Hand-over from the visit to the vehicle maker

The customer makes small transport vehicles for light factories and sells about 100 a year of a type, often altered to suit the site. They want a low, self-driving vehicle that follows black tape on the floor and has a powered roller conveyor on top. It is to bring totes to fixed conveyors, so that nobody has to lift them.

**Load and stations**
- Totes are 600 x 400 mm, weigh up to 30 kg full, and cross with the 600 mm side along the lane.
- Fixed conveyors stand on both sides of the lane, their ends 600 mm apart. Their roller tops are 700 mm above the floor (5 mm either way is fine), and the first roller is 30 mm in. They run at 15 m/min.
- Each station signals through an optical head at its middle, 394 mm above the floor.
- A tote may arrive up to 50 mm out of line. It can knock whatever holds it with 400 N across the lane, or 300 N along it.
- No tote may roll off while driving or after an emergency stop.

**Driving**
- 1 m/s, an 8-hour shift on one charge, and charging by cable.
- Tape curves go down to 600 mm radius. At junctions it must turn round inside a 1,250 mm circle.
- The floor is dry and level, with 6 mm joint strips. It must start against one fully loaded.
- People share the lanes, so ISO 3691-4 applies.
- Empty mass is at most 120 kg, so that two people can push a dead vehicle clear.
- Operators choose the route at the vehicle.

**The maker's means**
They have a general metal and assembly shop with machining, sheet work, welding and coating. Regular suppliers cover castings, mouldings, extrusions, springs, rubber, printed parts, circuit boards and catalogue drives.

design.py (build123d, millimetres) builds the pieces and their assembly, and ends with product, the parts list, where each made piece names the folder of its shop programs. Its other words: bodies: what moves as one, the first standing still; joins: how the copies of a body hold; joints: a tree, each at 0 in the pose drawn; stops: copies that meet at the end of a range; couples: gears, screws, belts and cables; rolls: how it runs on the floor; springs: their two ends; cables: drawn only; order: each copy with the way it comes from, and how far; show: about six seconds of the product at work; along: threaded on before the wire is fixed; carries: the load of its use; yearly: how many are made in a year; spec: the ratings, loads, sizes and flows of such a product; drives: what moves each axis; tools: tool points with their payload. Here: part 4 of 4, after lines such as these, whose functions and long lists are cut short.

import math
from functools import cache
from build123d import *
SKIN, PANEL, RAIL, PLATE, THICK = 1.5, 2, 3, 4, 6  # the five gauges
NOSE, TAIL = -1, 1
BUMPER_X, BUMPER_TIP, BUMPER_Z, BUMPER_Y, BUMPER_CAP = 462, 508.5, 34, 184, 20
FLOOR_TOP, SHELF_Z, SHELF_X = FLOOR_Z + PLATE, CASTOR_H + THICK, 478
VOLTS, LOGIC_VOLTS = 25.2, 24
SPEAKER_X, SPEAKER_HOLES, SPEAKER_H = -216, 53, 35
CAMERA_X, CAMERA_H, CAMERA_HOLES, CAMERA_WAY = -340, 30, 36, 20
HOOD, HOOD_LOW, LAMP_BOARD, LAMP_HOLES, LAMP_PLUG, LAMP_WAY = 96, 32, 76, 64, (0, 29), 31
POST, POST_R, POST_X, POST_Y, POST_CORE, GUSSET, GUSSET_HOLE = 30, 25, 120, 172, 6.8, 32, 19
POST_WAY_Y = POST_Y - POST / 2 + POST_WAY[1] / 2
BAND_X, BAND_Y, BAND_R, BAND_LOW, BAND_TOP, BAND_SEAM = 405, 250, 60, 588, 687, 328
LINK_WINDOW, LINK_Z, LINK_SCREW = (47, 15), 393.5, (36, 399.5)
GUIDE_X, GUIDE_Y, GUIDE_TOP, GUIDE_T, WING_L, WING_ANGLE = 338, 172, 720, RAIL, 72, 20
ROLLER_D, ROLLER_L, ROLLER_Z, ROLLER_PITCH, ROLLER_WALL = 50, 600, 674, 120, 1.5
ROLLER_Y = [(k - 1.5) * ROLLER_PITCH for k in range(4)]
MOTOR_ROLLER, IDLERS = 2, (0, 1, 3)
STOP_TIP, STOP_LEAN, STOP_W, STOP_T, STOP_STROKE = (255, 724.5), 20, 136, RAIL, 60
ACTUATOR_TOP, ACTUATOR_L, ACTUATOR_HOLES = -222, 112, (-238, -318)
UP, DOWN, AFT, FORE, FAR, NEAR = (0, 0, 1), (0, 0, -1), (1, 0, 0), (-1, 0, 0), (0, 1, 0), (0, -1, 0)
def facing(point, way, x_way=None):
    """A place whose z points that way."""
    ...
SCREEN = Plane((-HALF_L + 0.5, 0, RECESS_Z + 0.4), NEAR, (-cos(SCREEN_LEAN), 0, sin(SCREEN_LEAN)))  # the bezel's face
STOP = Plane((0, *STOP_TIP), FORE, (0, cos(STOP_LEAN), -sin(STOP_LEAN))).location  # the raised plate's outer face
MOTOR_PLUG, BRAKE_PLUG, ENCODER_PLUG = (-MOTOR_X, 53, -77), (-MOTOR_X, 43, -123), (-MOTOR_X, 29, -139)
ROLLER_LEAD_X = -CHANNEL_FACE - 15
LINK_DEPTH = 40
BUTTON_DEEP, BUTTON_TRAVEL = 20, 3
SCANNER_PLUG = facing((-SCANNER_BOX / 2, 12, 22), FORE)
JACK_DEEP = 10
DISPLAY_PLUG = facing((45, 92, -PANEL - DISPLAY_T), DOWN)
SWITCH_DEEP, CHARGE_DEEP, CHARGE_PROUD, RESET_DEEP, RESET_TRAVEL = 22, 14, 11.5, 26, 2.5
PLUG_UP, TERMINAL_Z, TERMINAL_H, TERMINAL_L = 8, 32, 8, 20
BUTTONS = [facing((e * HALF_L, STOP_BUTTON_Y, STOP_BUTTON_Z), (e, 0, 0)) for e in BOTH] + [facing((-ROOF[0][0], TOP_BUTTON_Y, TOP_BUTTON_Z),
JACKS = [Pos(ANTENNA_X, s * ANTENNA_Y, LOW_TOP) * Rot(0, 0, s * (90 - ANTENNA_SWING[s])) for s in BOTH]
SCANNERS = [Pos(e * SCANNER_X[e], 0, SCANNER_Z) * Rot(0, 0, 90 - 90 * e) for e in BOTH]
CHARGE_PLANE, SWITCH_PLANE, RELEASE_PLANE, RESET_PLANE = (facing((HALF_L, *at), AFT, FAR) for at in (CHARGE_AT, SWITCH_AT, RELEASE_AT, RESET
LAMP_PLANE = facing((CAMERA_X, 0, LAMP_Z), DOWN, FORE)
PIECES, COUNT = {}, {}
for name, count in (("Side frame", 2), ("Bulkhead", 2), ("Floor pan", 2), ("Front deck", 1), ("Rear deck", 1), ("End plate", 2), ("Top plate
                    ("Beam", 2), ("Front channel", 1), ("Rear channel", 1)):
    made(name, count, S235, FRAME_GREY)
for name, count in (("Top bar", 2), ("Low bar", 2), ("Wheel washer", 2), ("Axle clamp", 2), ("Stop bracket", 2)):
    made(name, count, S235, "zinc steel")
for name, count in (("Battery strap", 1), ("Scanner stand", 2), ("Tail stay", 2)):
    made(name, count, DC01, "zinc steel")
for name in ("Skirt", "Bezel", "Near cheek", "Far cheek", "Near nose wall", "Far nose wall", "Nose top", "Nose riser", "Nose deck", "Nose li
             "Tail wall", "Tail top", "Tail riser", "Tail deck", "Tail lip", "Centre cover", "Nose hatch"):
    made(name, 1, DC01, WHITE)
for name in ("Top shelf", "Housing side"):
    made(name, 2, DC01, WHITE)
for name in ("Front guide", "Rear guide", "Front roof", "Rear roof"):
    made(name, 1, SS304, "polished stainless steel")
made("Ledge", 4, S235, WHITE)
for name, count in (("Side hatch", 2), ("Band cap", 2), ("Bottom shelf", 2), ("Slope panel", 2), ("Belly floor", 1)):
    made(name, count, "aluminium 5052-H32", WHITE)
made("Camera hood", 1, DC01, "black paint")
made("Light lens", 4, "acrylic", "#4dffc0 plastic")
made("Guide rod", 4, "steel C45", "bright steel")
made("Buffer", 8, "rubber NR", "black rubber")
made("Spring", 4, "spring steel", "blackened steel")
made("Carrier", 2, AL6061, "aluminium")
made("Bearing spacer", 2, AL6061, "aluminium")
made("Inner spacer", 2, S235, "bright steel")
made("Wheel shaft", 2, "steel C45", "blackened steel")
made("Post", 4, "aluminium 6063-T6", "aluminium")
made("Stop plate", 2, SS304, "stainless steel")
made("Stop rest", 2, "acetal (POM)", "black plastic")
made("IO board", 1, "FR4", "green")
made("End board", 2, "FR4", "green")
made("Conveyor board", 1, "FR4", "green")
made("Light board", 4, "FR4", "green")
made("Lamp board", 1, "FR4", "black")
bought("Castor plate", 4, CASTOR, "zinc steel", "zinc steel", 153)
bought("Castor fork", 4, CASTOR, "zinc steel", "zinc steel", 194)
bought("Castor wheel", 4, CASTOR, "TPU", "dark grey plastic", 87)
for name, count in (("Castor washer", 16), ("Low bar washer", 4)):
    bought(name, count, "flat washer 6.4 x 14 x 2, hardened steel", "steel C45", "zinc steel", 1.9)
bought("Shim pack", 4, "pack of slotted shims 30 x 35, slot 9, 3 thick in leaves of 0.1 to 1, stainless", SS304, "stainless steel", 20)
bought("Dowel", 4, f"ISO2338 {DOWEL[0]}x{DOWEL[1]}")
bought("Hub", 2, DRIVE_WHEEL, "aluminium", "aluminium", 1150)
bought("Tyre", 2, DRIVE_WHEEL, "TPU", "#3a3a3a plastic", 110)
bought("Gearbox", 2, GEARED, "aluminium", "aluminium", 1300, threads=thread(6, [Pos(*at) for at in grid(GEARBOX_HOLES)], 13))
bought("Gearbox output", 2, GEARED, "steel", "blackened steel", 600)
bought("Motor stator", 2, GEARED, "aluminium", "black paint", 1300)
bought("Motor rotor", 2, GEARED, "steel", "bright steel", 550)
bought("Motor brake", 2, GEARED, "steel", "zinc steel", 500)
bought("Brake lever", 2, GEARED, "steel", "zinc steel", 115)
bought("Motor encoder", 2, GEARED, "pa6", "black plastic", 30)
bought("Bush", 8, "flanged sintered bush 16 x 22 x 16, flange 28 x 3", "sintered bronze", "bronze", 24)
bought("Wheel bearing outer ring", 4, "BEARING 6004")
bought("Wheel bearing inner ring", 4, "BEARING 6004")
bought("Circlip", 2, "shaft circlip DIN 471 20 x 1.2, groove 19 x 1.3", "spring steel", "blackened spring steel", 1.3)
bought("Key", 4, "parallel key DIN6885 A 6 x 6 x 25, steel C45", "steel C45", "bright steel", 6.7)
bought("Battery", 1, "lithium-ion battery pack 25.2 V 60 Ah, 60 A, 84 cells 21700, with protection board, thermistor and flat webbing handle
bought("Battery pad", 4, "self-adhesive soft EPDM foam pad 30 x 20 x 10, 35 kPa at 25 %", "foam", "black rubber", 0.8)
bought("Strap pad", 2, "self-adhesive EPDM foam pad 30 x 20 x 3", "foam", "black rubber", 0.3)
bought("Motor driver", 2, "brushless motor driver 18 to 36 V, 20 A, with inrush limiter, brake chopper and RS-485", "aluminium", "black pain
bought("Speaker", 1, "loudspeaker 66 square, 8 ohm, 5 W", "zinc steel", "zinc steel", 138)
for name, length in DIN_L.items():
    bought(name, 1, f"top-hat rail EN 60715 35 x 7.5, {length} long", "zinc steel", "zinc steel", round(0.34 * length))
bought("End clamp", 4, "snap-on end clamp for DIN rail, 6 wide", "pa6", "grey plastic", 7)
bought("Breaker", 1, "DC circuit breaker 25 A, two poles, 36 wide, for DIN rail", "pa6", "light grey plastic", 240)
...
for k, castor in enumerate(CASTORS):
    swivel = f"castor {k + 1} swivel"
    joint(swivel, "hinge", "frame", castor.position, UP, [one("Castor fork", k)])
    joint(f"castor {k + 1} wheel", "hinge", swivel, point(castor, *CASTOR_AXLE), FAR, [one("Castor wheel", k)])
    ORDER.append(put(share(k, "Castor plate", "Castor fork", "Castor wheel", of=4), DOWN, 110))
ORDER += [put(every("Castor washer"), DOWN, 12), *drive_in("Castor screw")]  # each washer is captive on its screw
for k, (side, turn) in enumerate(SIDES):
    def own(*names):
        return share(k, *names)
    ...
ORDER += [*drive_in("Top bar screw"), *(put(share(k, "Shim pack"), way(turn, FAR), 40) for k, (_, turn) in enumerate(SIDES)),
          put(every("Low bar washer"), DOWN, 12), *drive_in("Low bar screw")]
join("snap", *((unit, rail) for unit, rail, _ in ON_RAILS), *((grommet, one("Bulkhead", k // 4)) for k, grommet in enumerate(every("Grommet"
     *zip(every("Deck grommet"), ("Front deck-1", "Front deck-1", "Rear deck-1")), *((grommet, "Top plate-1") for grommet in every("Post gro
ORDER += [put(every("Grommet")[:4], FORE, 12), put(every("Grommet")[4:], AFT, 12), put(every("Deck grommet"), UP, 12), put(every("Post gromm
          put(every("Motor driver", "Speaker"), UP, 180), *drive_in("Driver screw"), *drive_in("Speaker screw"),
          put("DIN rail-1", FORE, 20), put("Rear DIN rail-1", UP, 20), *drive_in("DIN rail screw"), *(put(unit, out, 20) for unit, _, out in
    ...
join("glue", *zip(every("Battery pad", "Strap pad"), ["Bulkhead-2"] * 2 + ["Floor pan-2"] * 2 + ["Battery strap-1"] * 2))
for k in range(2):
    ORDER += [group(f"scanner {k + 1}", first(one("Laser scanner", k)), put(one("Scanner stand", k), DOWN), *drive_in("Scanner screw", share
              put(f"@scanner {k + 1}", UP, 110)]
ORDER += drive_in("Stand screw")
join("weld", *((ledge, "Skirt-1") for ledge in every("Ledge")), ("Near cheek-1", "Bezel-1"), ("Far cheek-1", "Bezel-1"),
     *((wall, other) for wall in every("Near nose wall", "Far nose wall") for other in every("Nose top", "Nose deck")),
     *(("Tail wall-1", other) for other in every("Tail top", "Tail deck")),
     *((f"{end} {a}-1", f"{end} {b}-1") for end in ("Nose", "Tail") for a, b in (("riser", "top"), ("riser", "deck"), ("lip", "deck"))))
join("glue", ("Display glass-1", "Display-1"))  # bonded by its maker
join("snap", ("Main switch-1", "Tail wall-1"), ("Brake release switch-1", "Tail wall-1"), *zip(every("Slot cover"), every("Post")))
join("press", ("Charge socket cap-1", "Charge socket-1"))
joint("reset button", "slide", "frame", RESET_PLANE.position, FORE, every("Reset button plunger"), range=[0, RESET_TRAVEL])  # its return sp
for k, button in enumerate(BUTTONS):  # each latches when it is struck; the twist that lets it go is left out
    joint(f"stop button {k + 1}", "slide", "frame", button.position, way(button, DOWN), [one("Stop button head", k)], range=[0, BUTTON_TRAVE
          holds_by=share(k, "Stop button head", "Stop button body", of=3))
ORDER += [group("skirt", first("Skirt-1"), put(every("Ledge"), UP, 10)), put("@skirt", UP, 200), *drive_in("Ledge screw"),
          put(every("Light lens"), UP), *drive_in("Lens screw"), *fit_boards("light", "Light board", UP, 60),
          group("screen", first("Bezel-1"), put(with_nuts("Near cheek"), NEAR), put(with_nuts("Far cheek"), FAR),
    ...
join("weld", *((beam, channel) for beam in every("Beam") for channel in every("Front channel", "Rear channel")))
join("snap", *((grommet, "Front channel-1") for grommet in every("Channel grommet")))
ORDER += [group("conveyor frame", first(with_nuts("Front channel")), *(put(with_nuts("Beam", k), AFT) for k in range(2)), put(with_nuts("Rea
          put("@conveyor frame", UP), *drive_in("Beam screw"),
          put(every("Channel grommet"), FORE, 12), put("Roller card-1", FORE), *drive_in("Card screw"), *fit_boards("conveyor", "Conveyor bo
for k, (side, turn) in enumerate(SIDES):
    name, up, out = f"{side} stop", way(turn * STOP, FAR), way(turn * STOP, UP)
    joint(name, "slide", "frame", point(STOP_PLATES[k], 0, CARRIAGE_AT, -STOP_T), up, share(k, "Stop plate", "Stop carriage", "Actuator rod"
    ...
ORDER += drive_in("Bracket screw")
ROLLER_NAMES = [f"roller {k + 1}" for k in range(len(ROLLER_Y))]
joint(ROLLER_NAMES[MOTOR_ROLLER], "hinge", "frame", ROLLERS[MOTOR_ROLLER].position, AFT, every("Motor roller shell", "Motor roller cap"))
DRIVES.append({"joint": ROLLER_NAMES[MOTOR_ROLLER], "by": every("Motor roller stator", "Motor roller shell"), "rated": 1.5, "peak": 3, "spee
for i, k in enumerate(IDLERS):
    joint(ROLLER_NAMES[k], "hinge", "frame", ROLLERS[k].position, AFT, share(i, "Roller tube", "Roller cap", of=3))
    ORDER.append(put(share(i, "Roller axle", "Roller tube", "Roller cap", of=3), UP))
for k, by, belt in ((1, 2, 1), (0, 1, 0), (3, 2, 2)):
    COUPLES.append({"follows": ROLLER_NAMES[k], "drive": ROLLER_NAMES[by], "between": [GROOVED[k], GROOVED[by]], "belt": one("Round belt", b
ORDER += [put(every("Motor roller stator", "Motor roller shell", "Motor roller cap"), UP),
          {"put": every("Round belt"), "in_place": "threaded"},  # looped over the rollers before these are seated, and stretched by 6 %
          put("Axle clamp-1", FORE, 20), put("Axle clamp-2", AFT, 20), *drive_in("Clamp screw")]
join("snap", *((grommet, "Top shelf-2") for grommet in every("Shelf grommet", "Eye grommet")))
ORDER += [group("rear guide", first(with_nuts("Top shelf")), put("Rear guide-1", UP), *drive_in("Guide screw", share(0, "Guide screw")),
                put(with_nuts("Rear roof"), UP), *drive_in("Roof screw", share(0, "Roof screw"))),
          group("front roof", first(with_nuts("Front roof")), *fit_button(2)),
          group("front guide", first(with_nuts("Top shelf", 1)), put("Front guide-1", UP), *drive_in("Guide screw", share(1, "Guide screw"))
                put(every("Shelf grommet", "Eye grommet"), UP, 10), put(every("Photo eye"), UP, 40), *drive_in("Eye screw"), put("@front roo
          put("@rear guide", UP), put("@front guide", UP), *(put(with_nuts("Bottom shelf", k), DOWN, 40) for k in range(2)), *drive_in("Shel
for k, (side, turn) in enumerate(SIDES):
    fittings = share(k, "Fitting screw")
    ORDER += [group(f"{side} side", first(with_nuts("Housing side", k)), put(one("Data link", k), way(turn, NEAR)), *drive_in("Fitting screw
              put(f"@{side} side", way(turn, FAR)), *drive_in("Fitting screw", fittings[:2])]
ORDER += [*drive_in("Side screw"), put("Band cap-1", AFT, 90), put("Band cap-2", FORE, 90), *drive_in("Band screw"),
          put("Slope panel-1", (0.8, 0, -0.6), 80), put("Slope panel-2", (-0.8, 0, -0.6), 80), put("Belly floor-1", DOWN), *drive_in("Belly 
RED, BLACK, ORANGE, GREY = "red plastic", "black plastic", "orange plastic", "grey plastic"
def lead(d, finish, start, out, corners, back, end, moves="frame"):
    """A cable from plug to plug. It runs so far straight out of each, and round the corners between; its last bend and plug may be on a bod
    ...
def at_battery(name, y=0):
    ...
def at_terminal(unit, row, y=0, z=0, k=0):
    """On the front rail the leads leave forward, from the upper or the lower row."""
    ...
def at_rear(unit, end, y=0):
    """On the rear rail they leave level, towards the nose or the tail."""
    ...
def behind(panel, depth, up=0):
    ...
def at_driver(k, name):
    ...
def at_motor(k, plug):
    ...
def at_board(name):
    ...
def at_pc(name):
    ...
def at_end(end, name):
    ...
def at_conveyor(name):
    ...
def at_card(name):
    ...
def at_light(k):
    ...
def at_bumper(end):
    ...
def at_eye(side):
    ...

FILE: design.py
def at_actuator(k):
    return SIDES[k][1] * STOP * facing((0, ACTUATOR_TOP - ACTUATOR_L, 0), NEAR)


def at_link(k):
    return SIDES[k][1] * facing((0, BAND_Y - PANEL - LINK_DEPTH, LINK_Z), NEAR)


# Supply rails
#   battery rail   25.2 V (21 to 29.4), 25 A: battery, two cores of 6 mm2, breaker. Only the wheel drivers and the converter take it, both made for 18 to 36 V.
#   wheel rail     25.2 V, 22 A peak: breaker, two poles of each contactor in series, then 2.5 mm2 to each wheel driver (11 A peak).
#   logic rail     24 V regulated, 8 A: breaker, fuse of 10 A, main switch, converter, fuse block. Its four ways feed the safety relay with coils and
#                  brakes (3 A), the PC with display and camera (2 A), the I/O board with scanners and lights (2 A), and the conveyor rail (5 A).
#   conveyor rail  24 V, 4.7 A peak: the other two poles of each contactor in series, conveyor board, then roller card (4 A, with the roller's brake) and load stops.
#   charging       29.4 V, 8 A: socket, fuse of 10 A, blocking diode, the pack's protection board. The diode keeps the socket dead.
#   board rails    5 V, 1 A: a step-down module on the I/O board and one on the conveyor board.
# The stop circuit: contacts and the safety relay, with no controller of the maker's in it
#   Each of the three stop buttons and two bumpers has two channels, with a test pulse and an input for each, so a short between cores is found.
#   Each scanner's stop and fault outputs go straight to inputs too. At 1 m/s the vehicle stops in 0.4 m; the stop field is set to 0.7 m.
#   The bumpers are the last resort, for docking at 0.1 m/s (a stop in 10 mm).
#   The relay's four outputs hold the two contactors and the two brakes. A stop drops all four at once; the PC stays on.
#   They come back only when the reset button is pressed and both mirror contacts say that the contactors had opened.
#   A link in the charger's plug tells the relay that it is in, and keeps the contactors open.
#   The brake release switch feeds the brakes alone, with the contactors open, so that the vehicle can be pushed off whatever holds a bumper.
#   With a flat battery the levers behind the side hatches do the same.
# What drives or reads what
#   wheel motors and their Hall sensors: the right and the left driver, motor cable. Encoders: the same drivers, encoder cable.
#   wheel drivers, conveyor board and the safety relay's state: RS-485 from the I/O board. The drivers stop when it is silent for 0.1 s.
#   scanners' warning outputs and choice of field, corner lights, camera lamp: the I/O board, by way of the end boards. Loudspeaker: the I/O board.
#   motor roller: the roller card. The card: the conveyor board.
#   stop actuators: two H-bridges on the conveyor board, which reads each one's potentiometer. It allows travel only while both stops are up
#   against their pins, and runs the rollers only towards a stop that is down.
# On each board, sockets share a series and a number of ways only where swapped leads do no harm.
# Each lead to a cover has a loop, so that the cover lifts 150 and can be unplugged. The leads over the battery are unplugged to lift it out.
# The conveyor's two looms unplug at its board; their flat plugs pass the ways under the front posts, and strips close the posts' slots over them.
CABLES = [
    # battery, breaker, main switch and converter
    lead(5, RED, at_battery("main", 4), 6, [(384, -18, 207)], 21, at_rear("Breaker", TAIL, 9)),
    lead(5, BLACK, at_battery("main", -4), 7, [(371, -129, 189)], 26, at_rear("Breaker", TAIL, -9)),
    lead(4, BLACK, at_rear("Breaker", NOSE, -9), 17, [(253, -90, 180)], 7, at_rear("Logic fuse", NOSE)),
    lead(4, BLACK, at_rear("Logic fuse", TAIL), 18, [(372, -135, 112), (389, -149, 108)], 11, behind(SWITCH_PLANE, SWITCH_DEEP, 8)),
    lead(4, BLACK, behind(SWITCH_PLANE, SWITCH_DEEP, -8), 41, [(371, -92, 101)], 21, at_rear("Converter", TAIL, -20)),
    lead(6, BLACK, at_rear("Converter", NOSE, -20), 117, [(-268, 39, 173)], 20, at_terminal("Fuse block", 1, 0, 5)),
    lead(5, BLACK, behind(CHARGE_PLANE, CHARGE_DEEP, 3), 112, [(370, -112, 127)], 26, at_rear("Charge fuse", TAIL)),
    lead(5, BLACK, at_rear("Charge fuse", NOSE), 7, [(240, -101, 192)], 8, at_battery("charge")),
    # contactors
    lead(7, ORANGE, at_rear("Breaker", NOSE, 9), 6, [(155, -28, 181), (-163, 18, 181), (-245, 72, 199)], 33, at_terminal("Contactor", 1, 9, 4, 1)),
    lead(7, ORANGE, at_terminal("Contactor", -1, 6, 4, 1), 25, [], 27, at_terminal("Contactor", 1, 9, -4)),
    lead(4, BLACK, at_terminal("Fuse block", -1, 3, 5), 16, [], 16, at_terminal("Contactor", 1, -8, -5, 1)),
    lead(6, ORANGE, at_terminal("Contactor", -1, 10, 4), 76, [(-290, 194, 128)], 15, at_driver(0, "supply")),
    lead(6, ORANGE, at_terminal("Contactor", -1, -10, 4), 24, [(-258, 18, 105)], 21, at_driver(1, "supply")),
    lead(5, BLACK, at_terminal("Contactor", -1, 0, 5), 27, [(-238, 49, 133), (-144, 24, 141), (-POST_X, POST_WAY_Y, 195), (-POST_X, POST_WAY_Y, 391),
         (-120, 153, 430), (-340, 114, 652)], 24, at_conveyor("power")),

    # safety relay
    lead(4, BLACK, at_terminal("Fuse block", 1, 0, -5), 16, [], 16, at_terminal("Safety relay", 1, -2, -5)),
    lead(4, BLACK, at_terminal("Safety relay", 1, 16, 5), 10, [(-261, 104, 188)], 11, at_terminal("Contactor", 1, -8, 5)),
    lead(4, BLACK, at_terminal("Safety relay", 1, 6, 5), 8, [(-264, 93, 183)], 14, at_terminal("Contactor", 1, -8, 5, 1)),
    lead(4, BLACK, at_terminal("Safety relay", -1, -17, 5), 19, [(-252, 45, 141), (-57, -10, 151)], 14, at_motor(0, BRAKE_PLUG), "right suspension"),
    lead(4, BLACK, at_terminal("Safety relay", -1, -17, -4), 16, [(-255, -6, 151), (-188, -35, 193)], 67, at_motor(1, BRAKE_PLUG), "left suspension"),
    lead(6, GREY, at_terminal("Safety relay", 1, -15, -5), 10, [], 20, at_end(NOSE, "safety")),
    lead(6, GREY, at_terminal("Safety relay", 1, -6, 5), 29, [(-254, 23, 193), (237, 26, 180)], 38, at_end(TAIL, "safety")),
    lead(5, GREY, at_terminal("Safety relay", 1, -16, 5), 22, [(-257, 30, 181), (-146, -26, 180), (-POST_X, -POST_WAY_Y, 190), (-POST_X, -POST_WAY_Y, 425),
         (-120, -145, 489), (-344, -131, 646)], 23, at_conveyor("trunk")),
    lead(4, GREY, at_terminal("Safety relay", -1, -5, 5), 25, [], 32, at_board("relay")),
    # wheel motors
    lead(7, ORANGE, at_driver(0, "motor"), 31, [(-264, 5, 92), (-55, 36, 186)], 19, at_motor(0, MOTOR_PLUG), "right suspension"),
    lead(4, GREY, at_driver(0, "encoder"), 19, [(-250, 52, 111), (-79, -9, 150)], 16, at_motor(0, ENCODER_PLUG), "right suspension"),
    lead(7, ORANGE, at_driver(1, "motor"), 21, [(-159, -25, 138)], 30, at_motor(1, MOTOR_PLUG), "left suspension"),
    lead(4, GREY, at_driver(1, "encoder"), 12, [(-176, -39, 139)], 80, at_motor(1, ENCODER_PLUG), "left suspension"),
    # I/O board
    lead(4, BLACK, at_terminal("Fuse block", -1, -3, 5), 18, [(-252, 55, 124)], 15, at_board("supply")),
    lead(4, GREY, at_board("right driver"), 16, [(-231, 37, 95)], 16, at_driver(0, "signal")),
    lead(4, GREY, at_board("left driver"), 13, [], 36, at_driver(1, "signal")),
    lead(3, GREY, at_board("speaker"), 15, [], 10, Pos(SPEAKER_X, 0, FLOOR_TOP + SPEAKER_H)),
    lead(4, GREY, at_board("pc"), 9, [], 17, at_pc("io")),
    lead(5, GREY, at_board("nose"), 17, [], 21, at_end(NOSE, "io")),
    lead(5, GREY, at_board("tail"), 24, [(-189, -34, 187), (255, 44, 190)], 18, at_end(TAIL, "io")),
    # PC
    lead(4, BLACK, at_terminal("Fuse block", -1, 0, -4), 26, [], 20, at_pc("supply")),
    lead(3, BLACK, at_pc("antenna 1"), 13, [(-381, -159, 166), (-395, -153, 144)], 11, behind(JACKS[0], JACK_DEEP)),
    lead(3, BLACK, at_pc("antenna 2"), 38, [(-311, 4, 152)], 61, behind(JACKS[1], JACK_DEEP)),
    lead(4, BLACK, at_pc("camera"), 11, [(-326, -32, 179)], 13, Pos(CAMERA_X, 0, SHELF_Z + CAMERA_H + PLUG_UP)),
    lead(4, BLACK, at_pc("display"), 21, [], 6, SCREEN.location * DISPLAY_PLUG * Pos(0, 0, 5)),
    # nose
    lead(3, GREY, at_end(NOSE, "lamp"), 22, [], 20, LAMP_PLANE * facing((*LAMP_PLUG, 0), DOWN)),
    lead(4, GREY, at_end(NOSE, "button"), 13, [(-304, 75, 176)], 144, behind(BUTTONS[0], BUTTON_DEEP)),
    lead(4, GREY, at_end(NOSE, "scanner"), 18, [], 15, SCANNERS[0] * SCANNER_PLUG * Pos(0, 0, 4)),
    lead(3, GREY, at_end(NOSE, "light 1"), 17, [], 17, at_light(1)),
    lead(3, GREY, at_end(NOSE, "light 2"), 16, [(-387, -24, 144)], 16, at_light(0)),
    lead(4, GREY, at_end(NOSE, "bumper"), 16, [(-371, -22, 175), (-441, -105, 146)], 16, at_bumper(NOSE)),
    # tail
    lead(4, GREY, at_end(TAIL, "button"), 92, [(343, 172, 174)], 11, behind(BUTTONS[1], BUTTON_DEEP)),
    lead(4, GREY, at_end(TAIL, "scanner"), 14, [(368, 58, 144)], 11, SCANNERS[1] * SCANNER_PLUG * Pos(0, 0, 4)),
    lead(3, GREY, at_end(TAIL, "light 2"), 17, [], 17, at_light(3)),
    lead(3, GREY, at_end(TAIL, "light 1"), 17, [], 31, at_light(2)),
    lead(4, GREY, at_end(TAIL, "bumper"), 27, [(442, 105, 119)], 17, at_bumper(TAIL)),
    lead(3, GREY, at_end(TAIL, "reset"), 89, [(351, 37, 208)], 22, behind(RESET_PLANE, RESET_DEEP)),
    lead(3, GREY, at_end(TAIL, "release"), 96, [], 61, behind(RELEASE_PLANE, SWITCH_DEEP)),
    lead(3, GREY, at_end(TAIL, "charger"), 93, [], 19, behind(CHARGE_PLANE, CHARGE_DEEP, -5)),
    # conveyor
    lead(5, BLACK, at_conveyor("card supply"), 21, [], 23, at_card("supply")),
    lead(5, BLACK, at_card("motor"), 44, [], 44, facing((ROLLER_LEAD_X, ROLLER_Y[MOTOR_ROLLER], ROLLER_Z), FORE)),
    lead(4, GREY, at_conveyor("card"), 17, [], 21, at_card("signal")),
    lead(3, GREY, at_conveyor("button"), 12, [(-369, -9, 674)], 15, behind(BUTTONS[2], BUTTON_DEEP)),
    lead(3, GREY, at_conveyor("eye 1"), 14, [], 13, at_eye(-1)),
    lead(3, GREY, at_conveyor("eye 2"), 18, [], 14, at_eye(1)),
    lead(4, GREY, at_conveyor("actuator 1"), 20, [(-348, 137, 654), (-50, 105, 414)], 18, at_actuator(0)),
    lead(4, GREY, at_conveyor("actuator 2"), 28, [(-324, -128, 629), (-57, -139, 410)], 22, at_actuator(1)),
    lead(3, GREY, at_conveyor("link 1"), 52, [(-328, 125, 629)], 40, at_link(0)),
    lead(3, GREY, at_conveyor("link 2"), 22, [(-316, -120, 624)], 37, at_link(1)),
]

product = {
    "name": "Tape-guided vehicle with roller conveyor",
    "yearly": 100,
    "pieces": PIECES,
    "bodies": BODIES,
    "joins": JOINS,
    "joints": JOINTS,
    "stops": STOPS,
    "couples": COUPLES,
    "springs": SPRINGS,
    "drives": DRIVES,
    "tools": [{"on": "Roller axle-2", "at": [0, 0, ROLLER_Z + ROLLER_D / 2], "payload_kg": 30}],  # the middle of the roller bed; all four rollers' shafts share the tote
    # It also curves and spins on the spot, by the difference of its wheels' speeds
    "rolls": {"along": list(FORE), "wheels": [*([f"{side} wheel", one("Tyre", k)] for k, (side, _) in enumerate(SIDES)),
                                              *([f"castor {k + 1} wheel", one("Castor wheel", k)] for k in range(4))]},
    "cables": CABLES,
    "order": ORDER,
    "show": [{"move": {"left stop": STOP_STROKE}, "seconds": 0.8},
             {"move": {"roll": 600}, "seconds": 1.5},
             {"move": {"left stop": 0, "right stop": -STOP_STROKE}, "seconds": 0.8},
             {"move": {ROLLER_NAMES[MOTOR_ROLLER]: 1000}, "seconds": 1.8, "steady": True},
             {"move": {"right stop": 0}, "seconds": 0.8},
             {"move": {"roll": 0}, "seconds": 1.5}],
    "carries": [{"on": [*every("Roller tube"), "Motor roller shell-1"], "newtons": 300}],
    "spec": {"size": [2 * BUMPER_TIP, 2 * BAND_Y, None], "grams": 106000, "volts": VOLTS, "watts": 120, "run_hours": 8,
             "loads": [{"on": "Stop plate-1", "newtons": 400, "way": list(FAR), "at": point(STOP, 0, -26, -STOP_T)},  # a full tote at 15 m/min
                       {"on": "Rear guide-1", "newtons": 300, "way": list(AFT), "at": [GUIDE_X, 0, GUIDE_TOP - 5]}]},
}
